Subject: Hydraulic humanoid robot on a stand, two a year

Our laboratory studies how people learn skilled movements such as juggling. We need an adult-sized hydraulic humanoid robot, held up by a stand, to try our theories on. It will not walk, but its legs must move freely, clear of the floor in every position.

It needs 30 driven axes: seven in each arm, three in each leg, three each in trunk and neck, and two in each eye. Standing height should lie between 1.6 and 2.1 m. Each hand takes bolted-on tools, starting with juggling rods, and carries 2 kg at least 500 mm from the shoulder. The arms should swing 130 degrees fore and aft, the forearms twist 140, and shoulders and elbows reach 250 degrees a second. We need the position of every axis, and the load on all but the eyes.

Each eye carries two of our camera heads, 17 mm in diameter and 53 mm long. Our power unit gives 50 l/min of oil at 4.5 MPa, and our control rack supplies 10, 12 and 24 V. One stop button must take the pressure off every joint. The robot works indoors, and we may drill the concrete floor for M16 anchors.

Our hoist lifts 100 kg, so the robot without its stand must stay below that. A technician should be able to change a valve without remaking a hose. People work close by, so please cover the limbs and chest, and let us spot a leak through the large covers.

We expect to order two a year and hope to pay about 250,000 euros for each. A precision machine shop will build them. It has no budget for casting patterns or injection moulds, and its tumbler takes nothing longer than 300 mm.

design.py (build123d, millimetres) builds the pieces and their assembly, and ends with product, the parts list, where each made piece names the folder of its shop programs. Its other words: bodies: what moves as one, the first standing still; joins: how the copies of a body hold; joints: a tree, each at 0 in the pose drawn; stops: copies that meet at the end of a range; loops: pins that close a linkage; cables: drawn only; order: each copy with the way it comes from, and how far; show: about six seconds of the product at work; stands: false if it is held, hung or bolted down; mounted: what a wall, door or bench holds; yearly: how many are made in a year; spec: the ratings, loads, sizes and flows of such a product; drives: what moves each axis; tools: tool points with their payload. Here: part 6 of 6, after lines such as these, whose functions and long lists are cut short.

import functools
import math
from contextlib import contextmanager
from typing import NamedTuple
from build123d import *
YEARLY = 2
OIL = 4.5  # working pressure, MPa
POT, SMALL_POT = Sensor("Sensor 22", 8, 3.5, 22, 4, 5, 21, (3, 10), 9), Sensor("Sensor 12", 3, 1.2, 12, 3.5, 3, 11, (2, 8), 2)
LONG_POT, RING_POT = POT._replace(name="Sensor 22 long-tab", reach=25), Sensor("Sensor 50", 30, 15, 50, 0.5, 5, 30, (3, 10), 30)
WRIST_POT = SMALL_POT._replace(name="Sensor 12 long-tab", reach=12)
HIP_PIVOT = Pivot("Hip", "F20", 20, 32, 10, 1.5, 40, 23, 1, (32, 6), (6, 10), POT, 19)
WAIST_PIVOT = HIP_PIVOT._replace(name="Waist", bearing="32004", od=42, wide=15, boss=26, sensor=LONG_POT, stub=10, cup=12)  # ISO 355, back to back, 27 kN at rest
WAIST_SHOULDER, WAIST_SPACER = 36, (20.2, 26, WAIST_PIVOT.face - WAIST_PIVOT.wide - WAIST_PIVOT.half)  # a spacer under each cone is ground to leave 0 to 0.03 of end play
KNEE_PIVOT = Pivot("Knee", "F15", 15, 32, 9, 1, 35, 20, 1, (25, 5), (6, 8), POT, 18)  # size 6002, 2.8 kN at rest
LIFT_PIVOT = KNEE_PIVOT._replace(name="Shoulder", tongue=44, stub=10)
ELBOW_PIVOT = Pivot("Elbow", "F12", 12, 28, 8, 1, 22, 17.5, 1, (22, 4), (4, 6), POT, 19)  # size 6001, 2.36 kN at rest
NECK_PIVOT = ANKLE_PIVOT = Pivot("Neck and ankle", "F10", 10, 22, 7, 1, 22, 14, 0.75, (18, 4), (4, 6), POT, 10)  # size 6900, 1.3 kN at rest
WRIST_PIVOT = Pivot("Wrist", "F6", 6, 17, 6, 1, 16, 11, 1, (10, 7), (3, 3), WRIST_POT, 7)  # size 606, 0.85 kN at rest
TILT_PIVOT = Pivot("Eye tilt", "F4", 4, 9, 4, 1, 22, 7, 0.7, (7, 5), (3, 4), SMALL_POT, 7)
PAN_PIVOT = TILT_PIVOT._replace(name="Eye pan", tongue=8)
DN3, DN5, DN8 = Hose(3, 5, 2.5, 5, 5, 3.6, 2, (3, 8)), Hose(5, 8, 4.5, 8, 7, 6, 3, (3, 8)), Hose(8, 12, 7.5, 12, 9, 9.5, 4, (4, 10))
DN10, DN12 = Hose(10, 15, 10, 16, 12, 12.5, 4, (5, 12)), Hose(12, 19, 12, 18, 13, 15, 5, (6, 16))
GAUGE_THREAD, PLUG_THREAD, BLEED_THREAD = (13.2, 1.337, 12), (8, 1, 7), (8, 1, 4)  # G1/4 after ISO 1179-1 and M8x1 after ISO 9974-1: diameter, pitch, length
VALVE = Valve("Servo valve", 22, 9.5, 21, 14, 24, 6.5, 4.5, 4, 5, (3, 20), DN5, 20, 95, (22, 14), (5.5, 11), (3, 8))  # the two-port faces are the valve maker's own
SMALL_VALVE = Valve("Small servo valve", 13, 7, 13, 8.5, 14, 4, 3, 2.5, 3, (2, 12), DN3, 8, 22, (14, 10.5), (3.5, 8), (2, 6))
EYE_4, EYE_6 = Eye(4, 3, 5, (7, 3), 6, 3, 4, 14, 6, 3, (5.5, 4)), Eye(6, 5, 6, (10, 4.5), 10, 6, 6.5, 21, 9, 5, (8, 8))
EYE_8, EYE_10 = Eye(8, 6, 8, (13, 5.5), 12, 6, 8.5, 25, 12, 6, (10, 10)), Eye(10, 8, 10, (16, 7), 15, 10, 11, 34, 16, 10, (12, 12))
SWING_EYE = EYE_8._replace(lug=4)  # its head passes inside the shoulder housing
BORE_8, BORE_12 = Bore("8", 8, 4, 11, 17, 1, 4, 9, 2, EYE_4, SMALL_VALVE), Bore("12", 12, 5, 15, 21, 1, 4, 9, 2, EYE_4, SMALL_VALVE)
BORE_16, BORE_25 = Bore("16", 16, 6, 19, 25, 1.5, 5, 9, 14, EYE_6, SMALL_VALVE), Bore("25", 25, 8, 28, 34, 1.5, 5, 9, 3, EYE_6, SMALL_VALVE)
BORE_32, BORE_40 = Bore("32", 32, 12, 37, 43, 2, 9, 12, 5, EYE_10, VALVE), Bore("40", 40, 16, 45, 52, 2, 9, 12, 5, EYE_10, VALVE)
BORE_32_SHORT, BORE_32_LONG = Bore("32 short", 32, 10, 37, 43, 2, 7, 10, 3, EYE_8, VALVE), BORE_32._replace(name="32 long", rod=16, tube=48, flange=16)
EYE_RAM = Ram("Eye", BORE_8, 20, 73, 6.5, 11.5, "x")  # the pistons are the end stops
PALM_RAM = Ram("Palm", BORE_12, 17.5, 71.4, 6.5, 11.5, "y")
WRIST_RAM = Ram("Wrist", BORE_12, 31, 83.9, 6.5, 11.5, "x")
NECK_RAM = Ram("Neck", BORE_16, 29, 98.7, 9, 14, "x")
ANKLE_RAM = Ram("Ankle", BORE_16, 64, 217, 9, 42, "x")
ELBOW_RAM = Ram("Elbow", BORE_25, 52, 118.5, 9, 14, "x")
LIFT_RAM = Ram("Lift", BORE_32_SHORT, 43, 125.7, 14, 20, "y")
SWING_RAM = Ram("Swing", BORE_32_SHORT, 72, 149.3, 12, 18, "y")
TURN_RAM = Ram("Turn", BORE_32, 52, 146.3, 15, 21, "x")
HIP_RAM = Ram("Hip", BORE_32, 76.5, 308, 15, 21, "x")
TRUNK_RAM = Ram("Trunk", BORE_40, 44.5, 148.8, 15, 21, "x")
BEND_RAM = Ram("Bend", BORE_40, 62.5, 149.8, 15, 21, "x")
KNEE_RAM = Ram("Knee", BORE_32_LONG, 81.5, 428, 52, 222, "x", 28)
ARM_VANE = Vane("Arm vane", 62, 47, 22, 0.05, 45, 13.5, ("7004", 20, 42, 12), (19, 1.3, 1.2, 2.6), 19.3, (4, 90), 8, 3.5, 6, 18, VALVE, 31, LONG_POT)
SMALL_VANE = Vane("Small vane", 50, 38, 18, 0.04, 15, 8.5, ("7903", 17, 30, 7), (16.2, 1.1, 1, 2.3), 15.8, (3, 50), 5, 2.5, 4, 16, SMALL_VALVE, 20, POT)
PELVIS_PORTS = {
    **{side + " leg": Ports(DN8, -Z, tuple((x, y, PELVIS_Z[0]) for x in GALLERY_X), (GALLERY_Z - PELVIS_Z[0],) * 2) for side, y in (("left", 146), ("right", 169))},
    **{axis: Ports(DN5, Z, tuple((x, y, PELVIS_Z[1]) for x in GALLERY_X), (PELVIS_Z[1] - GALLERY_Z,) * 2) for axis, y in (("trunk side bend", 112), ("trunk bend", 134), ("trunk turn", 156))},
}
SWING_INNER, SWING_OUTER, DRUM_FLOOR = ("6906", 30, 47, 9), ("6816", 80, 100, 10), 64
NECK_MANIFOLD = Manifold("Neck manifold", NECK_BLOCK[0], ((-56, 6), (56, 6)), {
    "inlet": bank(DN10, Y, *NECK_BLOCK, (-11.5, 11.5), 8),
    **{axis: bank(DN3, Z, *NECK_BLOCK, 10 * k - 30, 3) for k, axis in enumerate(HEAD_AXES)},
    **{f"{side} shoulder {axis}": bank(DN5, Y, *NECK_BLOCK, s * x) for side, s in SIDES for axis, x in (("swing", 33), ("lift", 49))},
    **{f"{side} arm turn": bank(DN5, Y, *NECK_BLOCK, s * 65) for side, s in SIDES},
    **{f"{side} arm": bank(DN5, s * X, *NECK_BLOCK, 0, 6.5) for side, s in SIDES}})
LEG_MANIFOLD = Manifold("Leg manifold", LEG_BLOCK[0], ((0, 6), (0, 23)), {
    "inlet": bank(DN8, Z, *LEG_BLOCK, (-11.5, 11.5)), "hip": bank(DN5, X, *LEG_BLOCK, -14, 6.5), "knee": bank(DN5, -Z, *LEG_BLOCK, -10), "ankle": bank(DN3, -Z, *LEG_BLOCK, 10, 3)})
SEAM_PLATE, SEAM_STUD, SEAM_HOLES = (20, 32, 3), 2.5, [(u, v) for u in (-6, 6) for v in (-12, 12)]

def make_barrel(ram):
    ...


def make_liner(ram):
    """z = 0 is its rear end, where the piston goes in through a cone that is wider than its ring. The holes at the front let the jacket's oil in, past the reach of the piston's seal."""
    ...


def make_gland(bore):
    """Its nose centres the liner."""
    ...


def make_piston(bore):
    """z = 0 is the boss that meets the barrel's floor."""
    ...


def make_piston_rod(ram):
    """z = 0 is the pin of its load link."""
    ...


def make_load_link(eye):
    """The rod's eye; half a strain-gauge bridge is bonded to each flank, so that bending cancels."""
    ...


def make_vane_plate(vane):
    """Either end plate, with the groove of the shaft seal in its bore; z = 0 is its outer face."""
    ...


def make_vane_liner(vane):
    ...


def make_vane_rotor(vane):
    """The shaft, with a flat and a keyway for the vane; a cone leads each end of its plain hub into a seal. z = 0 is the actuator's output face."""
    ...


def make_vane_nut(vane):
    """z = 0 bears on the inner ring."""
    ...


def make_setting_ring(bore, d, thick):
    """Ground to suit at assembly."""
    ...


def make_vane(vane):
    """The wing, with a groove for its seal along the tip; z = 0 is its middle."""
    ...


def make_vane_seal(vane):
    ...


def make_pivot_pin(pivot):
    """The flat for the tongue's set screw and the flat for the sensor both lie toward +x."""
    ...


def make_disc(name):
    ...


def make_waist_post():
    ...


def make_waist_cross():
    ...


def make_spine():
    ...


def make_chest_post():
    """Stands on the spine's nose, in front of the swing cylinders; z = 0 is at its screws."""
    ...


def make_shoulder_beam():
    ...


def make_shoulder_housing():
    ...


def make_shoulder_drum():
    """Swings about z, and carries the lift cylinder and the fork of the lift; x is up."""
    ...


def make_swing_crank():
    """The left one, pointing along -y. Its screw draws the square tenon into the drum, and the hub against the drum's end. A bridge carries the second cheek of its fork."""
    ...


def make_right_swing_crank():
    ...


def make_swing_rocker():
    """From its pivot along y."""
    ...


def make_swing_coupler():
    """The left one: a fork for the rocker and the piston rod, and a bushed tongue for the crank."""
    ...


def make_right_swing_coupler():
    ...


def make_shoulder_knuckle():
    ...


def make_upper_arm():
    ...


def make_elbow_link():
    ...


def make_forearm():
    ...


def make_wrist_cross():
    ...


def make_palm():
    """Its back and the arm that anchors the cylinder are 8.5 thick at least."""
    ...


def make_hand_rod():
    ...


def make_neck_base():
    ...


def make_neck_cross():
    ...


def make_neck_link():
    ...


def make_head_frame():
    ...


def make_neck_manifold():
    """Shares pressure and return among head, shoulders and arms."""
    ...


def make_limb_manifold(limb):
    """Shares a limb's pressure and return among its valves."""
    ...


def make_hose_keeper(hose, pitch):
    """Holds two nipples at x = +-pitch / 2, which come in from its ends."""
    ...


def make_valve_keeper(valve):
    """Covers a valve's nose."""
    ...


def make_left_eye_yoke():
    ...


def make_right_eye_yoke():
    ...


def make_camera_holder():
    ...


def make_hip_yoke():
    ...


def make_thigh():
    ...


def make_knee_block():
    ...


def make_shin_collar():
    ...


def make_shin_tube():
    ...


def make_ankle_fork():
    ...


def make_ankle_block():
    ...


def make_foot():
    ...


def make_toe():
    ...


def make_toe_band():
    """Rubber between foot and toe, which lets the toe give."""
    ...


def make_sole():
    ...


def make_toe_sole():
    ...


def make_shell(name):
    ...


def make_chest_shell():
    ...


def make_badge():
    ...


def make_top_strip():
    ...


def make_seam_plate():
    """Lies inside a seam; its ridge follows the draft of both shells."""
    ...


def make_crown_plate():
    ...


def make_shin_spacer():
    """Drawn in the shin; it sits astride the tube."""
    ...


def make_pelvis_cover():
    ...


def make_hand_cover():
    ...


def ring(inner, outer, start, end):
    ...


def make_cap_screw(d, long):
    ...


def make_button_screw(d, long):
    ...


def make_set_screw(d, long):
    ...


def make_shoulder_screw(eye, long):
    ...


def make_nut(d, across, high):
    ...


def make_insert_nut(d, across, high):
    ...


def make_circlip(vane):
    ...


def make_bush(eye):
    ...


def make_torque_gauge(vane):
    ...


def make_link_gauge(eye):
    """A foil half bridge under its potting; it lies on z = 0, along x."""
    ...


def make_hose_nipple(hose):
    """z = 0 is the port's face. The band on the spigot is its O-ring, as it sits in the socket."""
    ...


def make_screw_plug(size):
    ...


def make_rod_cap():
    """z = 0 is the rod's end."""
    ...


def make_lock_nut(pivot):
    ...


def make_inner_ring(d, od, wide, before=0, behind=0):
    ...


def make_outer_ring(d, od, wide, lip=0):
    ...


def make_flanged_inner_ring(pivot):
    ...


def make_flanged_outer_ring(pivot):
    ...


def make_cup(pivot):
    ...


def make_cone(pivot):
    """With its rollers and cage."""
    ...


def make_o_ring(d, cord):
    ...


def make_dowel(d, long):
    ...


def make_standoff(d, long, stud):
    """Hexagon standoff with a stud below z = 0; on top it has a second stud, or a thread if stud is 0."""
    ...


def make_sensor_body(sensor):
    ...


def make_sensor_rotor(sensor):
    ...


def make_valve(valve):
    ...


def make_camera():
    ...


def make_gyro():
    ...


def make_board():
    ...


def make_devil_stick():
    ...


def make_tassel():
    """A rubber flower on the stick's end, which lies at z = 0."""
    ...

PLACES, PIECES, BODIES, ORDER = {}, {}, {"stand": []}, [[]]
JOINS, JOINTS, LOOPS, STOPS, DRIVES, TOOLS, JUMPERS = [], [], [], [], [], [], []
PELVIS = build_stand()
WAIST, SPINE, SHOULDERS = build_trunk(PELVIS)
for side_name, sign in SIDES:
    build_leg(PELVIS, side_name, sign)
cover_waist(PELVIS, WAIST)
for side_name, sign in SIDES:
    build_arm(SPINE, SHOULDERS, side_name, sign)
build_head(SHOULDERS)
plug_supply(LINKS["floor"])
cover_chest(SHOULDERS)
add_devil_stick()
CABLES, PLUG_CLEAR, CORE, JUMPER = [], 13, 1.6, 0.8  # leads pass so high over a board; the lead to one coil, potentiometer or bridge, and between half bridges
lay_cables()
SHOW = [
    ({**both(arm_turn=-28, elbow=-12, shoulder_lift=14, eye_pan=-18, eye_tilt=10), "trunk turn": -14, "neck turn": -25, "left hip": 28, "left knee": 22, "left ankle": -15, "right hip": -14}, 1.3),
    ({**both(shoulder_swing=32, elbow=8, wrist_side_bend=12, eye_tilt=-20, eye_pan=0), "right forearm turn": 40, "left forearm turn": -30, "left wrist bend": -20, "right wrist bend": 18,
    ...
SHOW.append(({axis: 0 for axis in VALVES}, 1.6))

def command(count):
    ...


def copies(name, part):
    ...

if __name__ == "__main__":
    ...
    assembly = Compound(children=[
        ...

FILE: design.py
        *copies("Hose nipple DN10", make_hose_nipple(DN10)),  # Hose nipple DN10
        *copies("Cap screw M5x12", make_cap_screw(5, 12)),  # Cap screw M5x12
        *copies("Cap screw M10x25", make_cap_screw(10, 25)),  # Cap screw M10x25
        *copies("Standoff M3x15", make_standoff(3, 15, 0)),  # Standoff M3x15
        *copies("Junction board", make_board()),  # Junction board
        *copies("Button screw M3x6", make_button_screw(3, 6)),  # Button screw M3x6
        *copies("Waist post", make_waist_post()),  # Waist post
        *copies("Bearing 32004 outer ring", make_cup(WAIST_PIVOT)),  # Bearing 32004 outer ring
        *copies("Bearing 32004 inner ring", make_cone(WAIST_PIVOT)),  # Bearing 32004 inner ring
        *copies("Waist spacer", make_setting_ring(*WAIST_SPACER)),  # Waist spacer
        *copies("Dowel 8x60", make_dowel(8, 60)),  # Dowel 8x60
        *copies("Turn barrel", make_barrel(TURN_RAM)),  # Turn barrel
        *copies("Bush 10", make_bush(EYE_10)),  # Bush 10
        *copies("Turn liner", make_liner(TURN_RAM)),  # Turn liner
        *copies("O-ring 34x1.5", make_o_ring(34, 1.5)),  # O-ring 34x1.5
        *copies("Turn piston rod", make_piston_rod(TURN_RAM)),  # Turn piston rod
        *copies("Piston 32", make_piston(BORE_32)),  # Piston 32
        *copies("O-ring 28x2", make_o_ring(28, 2)),  # O-ring 28x2
        *copies("Gland 32", make_gland(BORE_32)),  # Gland 32
        *copies("O-ring 12x2", make_o_ring(12, 2)),  # O-ring 12x2
        *copies("O-ring 37x1.5", make_o_ring(37, 1.5)),  # O-ring 37x1.5
        *copies("Load link 10", make_load_link(EYE_10)),  # Load link 10
        *copies("Link gauge 4.5x6", make_link_gauge(EYE_10)),  # Link gauge 4.5x6
        *copies("Servo valve", make_valve(VALVE)),  # Servo valve
        *copies("O-ring 5x1", make_o_ring(5, 1)),  # O-ring 5x1
        *copies("Servo valve keeper", make_valve_keeper(VALVE)),  # Servo valve keeper
        *copies("Hose nipple DN5", make_hose_nipple(DN5)),  # Hose nipple DN5
        *copies("Cap screw M3x8", make_cap_screw(3, 8)),  # Cap screw M3x8
        *copies("Cap screw M3x20", make_cap_screw(3, 20)),  # Cap screw M3x20
        *copies("Shoulder screw 10x25", make_shoulder_screw(EYE_10, 25)),  # Shoulder screw 10x25
        *copies("Waist cross", make_waist_cross()),  # Waist cross
        *copies("Waist pin", make_pivot_pin(WAIST_PIVOT)),  # Waist pin
        *copies("Set screw M6x10", make_set_screw(6, 10)),  # Set screw M6x10
        *copies("Trunk barrel", make_barrel(TRUNK_RAM)),  # Trunk barrel
        *copies("Trunk liner", make_liner(TRUNK_RAM)),  # Trunk liner
        *copies("O-ring 42x1.5", make_o_ring(42, 1.5)),  # O-ring 42x1.5
        *copies("Trunk piston rod", make_piston_rod(TRUNK_RAM)),  # Trunk piston rod
        *copies("Piston 40", make_piston(BORE_40)),  # Piston 40
        *copies("O-ring 36x2", make_o_ring(36, 2)),  # O-ring 36x2
        *copies("Gland 40", make_gland(BORE_40)),  # Gland 40
        *copies("O-ring 16x2", make_o_ring(16, 2)),  # O-ring 16x2
        *copies("O-ring 45x1.5", make_o_ring(45, 1.5)),  # O-ring 45x1.5
        *copies("Spine", make_spine()),  # Spine
        *copies("Dowel 6x22", make_dowel(6, 22)),  # Dowel 6x22
        *copies("Dowel 4x12", make_dowel(4, 12)),  # Dowel 4x12
        *copies("Bend barrel", make_barrel(BEND_RAM)),  # Bend barrel
        *copies("Bend liner", make_liner(BEND_RAM)),  # Bend liner
        *copies("Bend piston rod", make_piston_rod(BEND_RAM)),  # Bend piston rod
        *copies("Shoulder beam", make_shoulder_beam()),  # Shoulder beam
        *copies("Dowel 6x24", make_dowel(6, 24)),  # Dowel 6x24
        *copies("Cap screw M8x25", make_cap_screw(8, 25)),  # Cap screw M8x25
        *copies("Hip yoke", make_hip_yoke()),  # Hip yoke
        *copies("Bearing F20 outer ring", make_flanged_outer_ring(HIP_PIVOT)),  # Bearing F20 outer ring
        *copies("Bearing F20 inner ring", make_flanged_inner_ring(HIP_PIVOT)),  # Bearing F20 inner ring
        *copies("Thigh", make_thigh()),  # Thigh
        *copies("Hip pin", make_pivot_pin(HIP_PIVOT)),  # Hip pin
        *copies("Sensor 22 case", make_sensor_body(POT)),  # Sensor 22 case
        *copies("Sensor 22 rotor", make_sensor_rotor(POT)),  # Sensor 22 rotor
        *copies("Hip barrel", make_barrel(HIP_RAM)),  # Hip barrel
        *copies("Hip liner", make_liner(HIP_RAM)),  # Hip liner
        *copies("Hip piston rod", make_piston_rod(HIP_RAM)),  # Hip piston rod
        *copies("Knee block", make_knee_block()),  # Knee block
        *copies("Bearing F15 outer ring", make_flanged_outer_ring(KNEE_PIVOT)),  # Bearing F15 outer ring
        *copies("Bearing F15 inner ring", make_flanged_inner_ring(KNEE_PIVOT)),  # Bearing F15 inner ring
        *copies("Dowel 6x20", make_dowel(6, 20)),  # Dowel 6x20
        *copies("Shin collar", make_shin_collar()),  # Shin collar
        *copies("Cap screw M6x45", make_cap_screw(6, 45)),  # Cap screw M6x45
        *copies("Shin tube", make_shin_tube()),  # Shin tube
        *copies("Ankle fork", make_ankle_fork()),  # Ankle fork
        *copies("Bearing F10 outer ring", make_flanged_outer_ring(NECK_PIVOT)),  # Bearing F10 outer ring
        *copies("Bearing F10 inner ring", make_flanged_inner_ring(NECK_PIVOT)),  # Bearing F10 inner ring
        *copies("Shoulder screw 8x50", make_shoulder_screw(EYE_8, 50)),  # Shoulder screw 8x50
        *copies("Knee pin", make_pivot_pin(KNEE_PIVOT)),  # Knee pin
        *copies("Set screw M6x8", make_set_screw(6, 8)),  # Set screw M6x8
        *copies("Lock nut M15", make_lock_nut(KNEE_PIVOT)),  # Lock nut M15
        *copies("Knee barrel", make_barrel(KNEE_RAM)),  # Knee barrel
        *copies("Knee liner", make_liner(KNEE_RAM)),  # Knee liner
        *copies("Knee piston rod", make_piston_rod(KNEE_RAM)),  # Knee piston rod
        *copies("Piston 32 long", make_piston(BORE_32_LONG)),  # Piston 32 long
        *copies("Gland 32 long", make_gland(BORE_32_LONG)),  # Gland 32 long
        *copies("Bleed plug", make_screw_plug(BLEED_THREAD)),  # Bleed plug
        *copies("Ankle block", make_ankle_block()),  # Ankle block
        *copies("Neck and ankle pin", make_pivot_pin(NECK_PIVOT)),  # Neck and ankle pin
        *copies("Set screw M4x6", make_set_screw(4, 6)),  # Set screw M4x6
        *copies("Lock nut M10", make_lock_nut(NECK_PIVOT)),  # Lock nut M10
        *copies("Ankle barrel", make_barrel(ANKLE_RAM)),  # Ankle barrel
        *copies("Bush 6", make_bush(EYE_6)),  # Bush 6
        *copies("Ankle liner", make_liner(ANKLE_RAM)),  # Ankle liner
        *copies("O-ring 17x1", make_o_ring(17, 1)),  # O-ring 17x1
        *copies("Ankle piston rod", make_piston_rod(ANKLE_RAM)),  # Ankle piston rod
        *copies("Piston 16", make_piston(BORE_16)),  # Piston 16
        *copies("O-ring 13x1.5", make_o_ring(13, 1.5)),  # O-ring 13x1.5
        *copies("Gland 16", make_gland(BORE_16)),  # Gland 16
        *copies("O-ring 6x1.5", make_o_ring(6, 1.5)),  # O-ring 6x1.5
        *copies("O-ring 19x1.5", make_o_ring(19, 1.5)),  # O-ring 19x1.5
        *copies("Load link 6", make_load_link(EYE_6)),  # Load link 6
        *copies("Small servo valve", make_valve(SMALL_VALVE)),  # Small servo valve
        *copies("O-ring 3x1", make_o_ring(3, 1)),  # O-ring 3x1
        *copies("Small servo valve keeper", make_valve_keeper(SMALL_VALVE)),  # Small servo valve keeper
        *copies("Hose nipple DN3", make_hose_nipple(DN3)),  # Hose nipple DN3
        *copies("Cap screw M2x6", make_cap_screw(2, 6)),  # Cap screw M2x6
        *copies("Cap screw M2x12", make_cap_screw(2, 12)),  # Cap screw M2x12
        *copies("Shoulder screw 6x16", make_shoulder_screw(EYE_6, 16)),  # Shoulder screw 6x16
        *copies("Foot", make_foot()),  # Foot
        *copies("Toe band", make_toe_band()),  # Toe band
        *copies("Toe", make_toe()),  # Toe
        *copies("Cap screw M5x70", make_cap_screw(5, 70)),  # Cap screw M5x70
        *copies("Button screw M4x8", make_button_screw(4, 8)),  # Button screw M4x8
        *copies("Cap screw M6x30", make_cap_screw(6, 30)),  # Cap screw M6x30
        *copies("Sole", make_sole()),  # Sole
        *copies("Toe sole", make_toe_sole()),  # Toe sole
        *copies("Leg manifold", make_limb_manifold("leg")),  # Leg manifold
        *copies("Cap screw M4x45", make_cap_screw(4, 45)),  # Cap screw M4x45
        *copies("Hose keeper 8x28", make_hose_keeper(DN8, PELVIS_PORTS["left leg"].pitch)),  # Hose keeper 8x28
        *copies("Hose nipple DN8", make_hose_nipple(DN8)),  # Hose nipple DN8
        *copies("Cap screw M4x10", make_cap_screw(4, 10)),  # Cap screw M4x10
        *copies("Hose keeper 5x16", make_hose_keeper(DN5, LEG_MANIFOLD.ports["knee"].pitch)),  # Hose keeper 5x16
        *copies("Hose keeper 3x16", make_hose_keeper(DN3, LEG_MANIFOLD.ports["ankle"].pitch)),  # Hose keeper 3x16
        *copies("Standoff M4x45 with stud", make_standoff(4, 45, SEAM_STUD)),  # Standoff M4x45 with stud
        *copies("Seam plate", make_seam_plate()),  # Seam plate
        *copies("Thigh back shell", make_shell("Thigh back shell")),  # Thigh back shell
        *copies("Button screw M3x5", make_button_screw(3, 5)),  # Button screw M3x5
        *copies("Thigh front shell", make_shell("Thigh front shell")),  # Thigh front shell
        *copies("Shin spacer", make_shin_spacer()),  # Shin spacer
        *copies("Standoff M4x15 with stud", make_standoff(4, 15, SEAM_STUD)),  # Standoff M4x15 with stud
        *copies("Shin back shell", make_shell("Shin back shell")),  # Shin back shell
        *copies("Shin front shell", make_shell("Shin front shell")),  # Shin front shell
        *copies("Rubber washer", ring(4.3, 16, 0, 2)),  # Rubber washer
        *copies("Button screw M4x40", make_button_screw(4, 40)),  # Button screw M4x40
        *copies("Knee and shoulder disc", make_disc("Knee and shoulder disc")),  # Knee and shoulder disc
        *copies("Button screw M4x12", make_button_screw(4, 12)),  # Button screw M4x12
        *copies("Hip disc", make_disc("Hip disc")),  # Hip disc
        *copies("Hose keeper 5x28", make_hose_keeper(DN5, PELVIS_PORTS["trunk turn"].pitch)),  # Hose keeper 5x28
        *copies("Pelvis cover", make_pelvis_cover()),  # Pelvis cover
        *copies("Cap screw M4x12", make_cap_screw(4, 12)),  # Cap screw M4x12
        *copies("Standoff M4x100", make_standoff(4, 100, 0)),  # Standoff M4x100
        *copies("Belly shell", make_shell("Belly shell")),  # Belly shell
        *copies("Button screw M4x10", make_button_screw(4, 10)),  # Button screw M4x10
        *copies("Swing barrel", make_barrel(SWING_RAM)),  # Swing barrel
        *copies("Bush 8", make_bush(EYE_8)),  # Bush 8
        *copies("Swing liner", make_liner(SWING_RAM)),  # Swing liner
        *copies("Swing piston rod", make_piston_rod(SWING_RAM)),  # Swing piston rod
        *copies("Piston 32 short", make_piston(BORE_32_SHORT)),  # Piston 32 short
        *copies("Gland 32 short", make_gland(BORE_32_SHORT)),  # Gland 32 short
        *copies("O-ring 10x2", make_o_ring(10, 2)),  # O-ring 10x2
        *copies("Load link 8", make_load_link(EYE_8)),  # Load link 8
        *copies("Shoulder screw 8x18", make_shoulder_screw(EYE_8, 18)),  # Shoulder screw 8x18
        *copies("Swing rocker", make_swing_rocker()),  # Swing rocker
        *copies("Shoulder screw 8x16", make_shoulder_screw(SWING_EYE, 16)),  # Shoulder screw 8x16
        *copies("Shoulder housing", make_shoulder_housing()),  # Shoulder housing
        *copies("Bearing 6906 outer ring", make_outer_ring(*SWING_INNER[1:])),  # Bearing 6906 outer ring
        *copies("Bearing 6906 inner ring", make_inner_ring(*SWING_INNER[1:])),  # Bearing 6906 inner ring
        *copies("Sensor 50 case", make_sensor_body(RING_POT)),  # Sensor 50 case
        *copies("Sensor 50 rotor", make_sensor_rotor(RING_POT)),  # Sensor 50 rotor
        *copies("Shoulder drum", make_shoulder_drum()),  # Shoulder drum
        *copies("Bearing 6816 outer ring", make_outer_ring(*SWING_OUTER[1:])),  # Bearing 6816 outer ring
        *copies("Bearing 6816 inner ring", make_inner_ring(*SWING_OUTER[1:])),  # Bearing 6816 inner ring
        *copies("Lift barrel", make_barrel(LIFT_RAM)),  # Lift barrel
        *copies("Lift liner", make_liner(LIFT_RAM)),  # Lift liner
        *copies("Lift piston rod", make_piston_rod(LIFT_RAM)),  # Lift piston rod
        *copies("Shoulder knuckle", make_shoulder_knuckle()),  # Shoulder knuckle
        *copies("Shoulder pin", make_pivot_pin(LIFT_PIVOT)),  # Shoulder pin
        *copies("Arm vane liner", make_vane_liner(ARM_VANE)),  # Arm vane liner
        *copies("Arm vane rotor", make_vane_rotor(ARM_VANE)),  # Arm vane rotor
        *copies("Arm vane", make_vane(ARM_VANE)),  # Arm vane
        *copies("Arm vane seal", make_vane_seal(ARM_VANE)),  # Arm vane seal
        *copies("Arm vane plate", make_vane_plate(ARM_VANE)),  # Arm vane plate
        *copies("O-ring 22x1.5", make_o_ring(22, 1.5)),  # O-ring 22x1.5
        *copies("Bearing 7004 outer ring", make_outer_ring(*ARM_VANE.bearing[1:])),  # Bearing 7004 outer ring
        *copies("Bearing 7004 inner ring", make_inner_ring(*ARM_VANE.bearing[1:])),  # Bearing 7004 inner ring
        *copies("Arm vane shim", make_setting_ring(*ARM_VANE.shim)),  # Arm vane shim
        *copies("Circlip 20", make_circlip(ARM_VANE)),  # Circlip 20
        *copies("Arm vane nut", make_vane_nut(ARM_VANE)),  # Arm vane nut
        *copies("Dowel 3x24", make_dowel(3, 24)),  # Dowel 3x24
        *copies("Torque gauge 20", make_torque_gauge(ARM_VANE)),  # Torque gauge 20
        *copies("Cap screw M4x90", make_cap_screw(4, 90)),  # Cap screw M4x90
        *copies("Upper arm", make_upper_arm()),  # Upper arm
        *copies("Bearing F12 outer ring", make_flanged_outer_ring(ELBOW_PIVOT)),  # Bearing F12 outer ring
        *copies("Bearing F12 inner ring", make_flanged_inner_ring(ELBOW_PIVOT)),  # Bearing F12 inner ring
        *copies("Dowel 6x36", make_dowel(6, 36)),  # Dowel 6x36
        *copies("Elbow barrel", make_barrel(ELBOW_RAM)),  # Elbow barrel
        *copies("Elbow liner", make_liner(ELBOW_RAM)),  # Elbow liner
        *copies("O-ring 26x1", make_o_ring(26, 1)),  # O-ring 26x1
        *copies("Elbow piston rod", make_piston_rod(ELBOW_RAM)),  # Elbow piston rod
        *copies("Piston 25", make_piston(BORE_25)),  # Piston 25
        *copies("Gland 25", make_gland(BORE_25)),  # Gland 25
        *copies("O-ring 8x1.5", make_o_ring(8, 1.5)),  # O-ring 8x1.5
        *copies("O-ring 28x1.5", make_o_ring(28, 1.5)),  # O-ring 28x1.5
        *copies("Elbow link", make_elbow_link()),  # Elbow link
        *copies("Elbow pin", make_pivot_pin(ELBOW_PIVOT)),  # Elbow pin
        *copies("Lock nut M12", make_lock_nut(ELBOW_PIVOT)),  # Lock nut M12
        *copies("Small vane liner", make_vane_liner(SMALL_VANE)),  # Small vane liner
        *copies("Small vane rotor", make_vane_rotor(SMALL_VANE)),  # Small vane rotor
        *copies("Small vane", make_vane(SMALL_VANE)),  # Small vane
        *copies("Small vane seal", make_vane_seal(SMALL_VANE)),  # Small vane seal
        *copies("Small vane plate", make_vane_plate(SMALL_VANE)),  # Small vane plate
        *copies("O-ring 36x1.5", make_o_ring(36, 1.5)),  # O-ring 36x1.5
        *copies("O-ring 18x1.5", make_o_ring(18, 1.5)),  # O-ring 18x1.5
        *copies("Bearing 7903 outer ring", make_outer_ring(*SMALL_VANE.bearing[1:])),  # Bearing 7903 outer ring
        *copies("Bearing 7903 inner ring", make_inner_ring(*SMALL_VANE.bearing[1:])),  # Bearing 7903 inner ring
        *copies("Small vane shim", make_setting_ring(*SMALL_VANE.shim)),  # Small vane shim
        *copies("Circlip 17", make_circlip(SMALL_VANE)),  # Circlip 17
        *copies("Small vane nut", make_vane_nut(SMALL_VANE)),  # Small vane nut
        *copies("Dowel 3x20", make_dowel(3, 20)),  # Dowel 3x20
        *copies("Torque gauge 17", make_torque_gauge(SMALL_VANE)),  # Torque gauge 17
        *copies("Cap screw M3x50", make_cap_screw(3, 50)),  # Cap screw M3x50
        *copies("Forearm", make_forearm()),  # Forearm
        *copies("Bearing F6 outer ring", make_flanged_outer_ring(WRIST_PIVOT)),  # Bearing F6 outer ring
        *copies("Bearing F6 inner ring", make_flanged_inner_ring(WRIST_PIVOT)),  # Bearing F6 inner ring
        *copies("Dowel 4x24", make_dowel(4, 24)),  # Dowel 4x24
        *copies("Wrist cross", make_wrist_cross()),  # Wrist cross
        *copies("Wrist pin", make_pivot_pin(WRIST_PIVOT)),  # Wrist pin
        *copies("Set screw M3x3", make_set_screw(3, 3)),  # Set screw M3x3
        *copies("Insert nut M6", make_insert_nut(WRIST_PIVOT.d, *WRIST_PIVOT.nut)),  # Insert nut M6
        *copies("Sensor 12 long-tab case", make_sensor_body(WRIST_POT)),  # Sensor 12 long-tab case
        *copies("Sensor 12 long-tab rotor", make_sensor_rotor(WRIST_POT)),  # Sensor 12 long-tab rotor
        *copies("Cap screw M2x8", make_cap_screw(2, 8)),  # Cap screw M2x8
        *copies("Wrist barrel", make_barrel(WRIST_RAM)),  # Wrist barrel
        *copies("Bush 4", make_bush(EYE_4)),  # Bush 4
        *copies("Wrist liner", make_liner(WRIST_RAM)),  # Wrist liner
        *copies("O-ring 13x1", make_o_ring(13, 1)),  # O-ring 13x1
        *copies("Wrist piston rod", make_piston_rod(WRIST_RAM)),  # Wrist piston rod
        *copies("Piston 12", make_piston(BORE_12)),  # Piston 12
        *copies("O-ring 10x1", make_o_ring(10, 1)),  # O-ring 10x1
        *copies("Gland 12", make_gland(BORE_12)),  # Gland 12
        *copies("O-ring 15x1.5", make_o_ring(15, 1.5)),  # O-ring 15x1.5
        *copies("Load link 4", make_load_link(EYE_4)),  # Load link 4
        *copies("Link gauge 3x4", make_link_gauge(EYE_4)),  # Link gauge 3x4
        *copies("Shoulder screw 4x9", make_shoulder_screw(EYE_4, 9)),  # Shoulder screw 4x9
        *copies("Palm", make_palm()),  # Palm
        *copies("Palm barrel", make_barrel(PALM_RAM)),  # Palm barrel
        *copies("Palm liner", make_liner(PALM_RAM)),  # Palm liner
        *copies("Palm piston rod", make_piston_rod(PALM_RAM)),  # Palm piston rod
        *copies("Hand cover", make_hand_cover()),  # Hand cover
        *copies("Button screw M3x16", make_button_screw(3, 16)),  # Button screw M3x16
        *copies("Hand rod", make_hand_rod()),  # Hand rod
        *copies("Rod cap", make_rod_cap()),  # Rod cap
        *copies("Cap screw M4x16", make_cap_screw(4, 16)),  # Cap screw M4x16
        *copies("Arm manifold", make_limb_manifold("arm")),  # Arm manifold
        *copies("Cap screw M4x35", make_cap_screw(4, 35)),  # Cap screw M4x35
        *copies("Standoff M4x25 with stud", make_standoff(4, 25, SEAM_STUD)),  # Standoff M4x25 with stud
        *copies("Upper-arm back shell", make_shell("Upper-arm back shell")),  # Upper-arm back shell
        *copies("Upper-arm front shell", make_shell("Upper-arm front shell")),  # Upper-arm front shell
        *copies("Standoff M4x15", make_standoff(4, 15, 0)),  # Standoff M4x15
        *copies("Forearm left shell", make_shell("Forearm left shell")),  # Forearm left shell
        *copies("Crown plate", make_crown_plate()),  # Crown plate
        *copies("Thin nut M4", make_nut(4, 7, 2.2)),  # Thin nut M4
        *copies("Forearm right shell", make_shell("Forearm right shell")),  # Forearm right shell
        *copies("Elbow disc", make_disc("Elbow disc")),  # Elbow disc
        *copies("Swing crank", make_swing_crank()),  # Swing crank
        *copies("Swing coupler", make_swing_coupler()),  # Swing coupler
        *copies("Cap screw M6x20", make_cap_screw(6, 20)),  # Cap screw M6x20
        *copies("Right swing crank", make_right_swing_crank()),  # Right swing crank
        *copies("Right swing coupler", make_right_swing_coupler()),  # Right swing coupler
        *copies("Neck base", make_neck_base()),  # Neck base
        *copies("Neck manifold", make_neck_manifold()),  # Neck manifold
        *copies("Cap screw M5x45", make_cap_screw(5, 45)),  # Cap screw M5x45
        *copies("Neck cross", make_neck_cross()),  # Neck cross
        *copies("Neck barrel", make_barrel(NECK_RAM)),  # Neck barrel
        *copies("Neck liner", make_liner(NECK_RAM)),  # Neck liner
        *copies("Neck piston rod", make_piston_rod(NECK_RAM)),  # Neck piston rod
        *copies("Neck link", make_neck_link()),  # Neck link
        *copies("Head frame", make_head_frame()),  # Head frame
        *copies("Bearing F4 outer ring", make_flanged_outer_ring(TILT_PIVOT)),  # Bearing F4 outer ring
        *copies("Bearing F4 inner ring", make_flanged_inner_ring(TILT_PIVOT)),  # Bearing F4 inner ring
        *copies("Left eye yoke", make_left_eye_yoke()),  # Left eye yoke
        *copies("Camera holder", make_camera_holder()),  # Camera holder
        *copies("Narrow camera", make_camera()),  # Narrow camera
        *copies("Set screw M3x4", make_set_screw(3, 4)),  # Set screw M3x4
        *copies("Wide camera", make_camera()),  # Wide camera
        *copies("Eye tilt pin", make_pivot_pin(TILT_PIVOT)),  # Eye tilt pin
        *copies("Insert nut M4", make_insert_nut(TILT_PIVOT.d, *TILT_PIVOT.nut)),  # Insert nut M4
        *copies("Sensor 12 case", make_sensor_body(SMALL_POT)),  # Sensor 12 case
        *copies("Sensor 12 rotor", make_sensor_rotor(SMALL_POT)),  # Sensor 12 rotor
        *copies("Eye barrel", make_barrel(EYE_RAM)),  # Eye barrel
        *copies("Eye liner", make_liner(EYE_RAM)),  # Eye liner
        *copies("O-ring 9x1", make_o_ring(9, 1)),  # O-ring 9x1
        *copies("Eye piston rod", make_piston_rod(EYE_RAM)),  # Eye piston rod
        *copies("Piston 8", make_piston(BORE_8)),  # Piston 8
        *copies("O-ring 6x1", make_o_ring(6, 1)),  # O-ring 6x1
        *copies("Gland 8", make_gland(BORE_8)),  # Gland 8
        *copies("O-ring 4x1", make_o_ring(4, 1)),  # O-ring 4x1
        *copies("O-ring 11x1.5", make_o_ring(11, 1.5)),  # O-ring 11x1.5
        *copies("Eye pan pin", make_pivot_pin(PAN_PIVOT)),  # Eye pan pin
        *copies("Right eye yoke", make_right_eye_yoke()),  # Right eye yoke
        *copies("Gyro", make_gyro()),  # Gyro
        *copies("Hose keeper 5x23", make_hose_keeper(DN5, NECK_MANIFOLD.ports["left arm"].pitch)),  # Hose keeper 5x23
        *copies("Chest post", make_chest_post()),  # Chest post
        *copies("Cap screw M4x20", make_cap_screw(4, 20)),  # Cap screw M4x20
        *copies("Standoff M4x20", make_standoff(4, 20, 0)),  # Standoff M4x20
        *copies("Standoff M4x50", make_standoff(4, 50, 0)),  # Standoff M4x50
        *copies("Chest shell", make_chest_shell()),  # Chest shell
        *copies("Badge", make_badge()),  # Badge
        *copies("Top strip", make_top_strip()),  # Top strip
        *copies("Black button screw M4x12", make_button_screw(4, 12)),  # Black button screw M4x12

        *copies("Devil stick", make_devil_stick()),  # Devil stick
        *copies("Tassel", make_tassel()),  # Tassel
    ])

product = {
    "name": "DB hydraulic humanoid on its stand",
    "yearly": YEARLY,
    "pieces": PIECES,
    "bodies": BODIES,
    "joins": JOINS,
    "joints": JOINTS,
    "loops": LOOPS,
    "stops": STOPS,
    "drives": DRIVES,
    "tools": TOOLS,
    # Oil: 4.5 MPa from a separate power unit. All of it passes the 3/2 shut-off valve, then goes to the pelvis galleries (waist, and a manifold on each thigh) and to the neck manifold
    #   (head, shoulders, and a manifold on each upper arm). Each of the 30 servo valves has its own pressure and return hose, which plug in at both ends under a keeper.
    # All current comes from the controller's rack, through the five sockets of the rear box:
    #   +10 V, 1 A: 30 potentiometers (1 mA each) and 26 gauge bridges (29 mA each; 21 load links, 5 vane shafts), filtered on the five junction boards
    #   +12 V, 1.5 A: four cameras and the gyro, by the fifth socket and a harness of their own, which also brings back their video and rate signals
    #   +24 V, 0.8 A: the shut-off valve, by its own lead; the rack's stop button opens this circuit, and the valve's spring blocks the pump and opens all drives to the return
    #   Each servo valve has a current driver in the rack (20 mA each way), each potentiometer and bridge an analogue input. Each axis has a keyed 7-pole plug on its board:
    #   left hip board: trunk and left leg; right hip board: right leg; arm boards: seven axes each; head board: neck and eyes. There are no brakes, motors or fans.
    "cables": CABLES,
    "order": ORDER[0],
    "show": [{"move": command(count), "seconds": seconds} for count, (_, seconds) in enumerate(SHOW, 1)],
    "stands": False,
    "mounted": ["Floor plate-1"],
    # 80 kg of robot, and an estimated 105 kg of stand. Every cylinder and vane actuator works at the full oil pressure
    "spec": {"grams": 185000, "volts": 24, "loads": [{"in": drive["by"][0], "bar": 10 * OIL} for drive in DRIVES]},
}
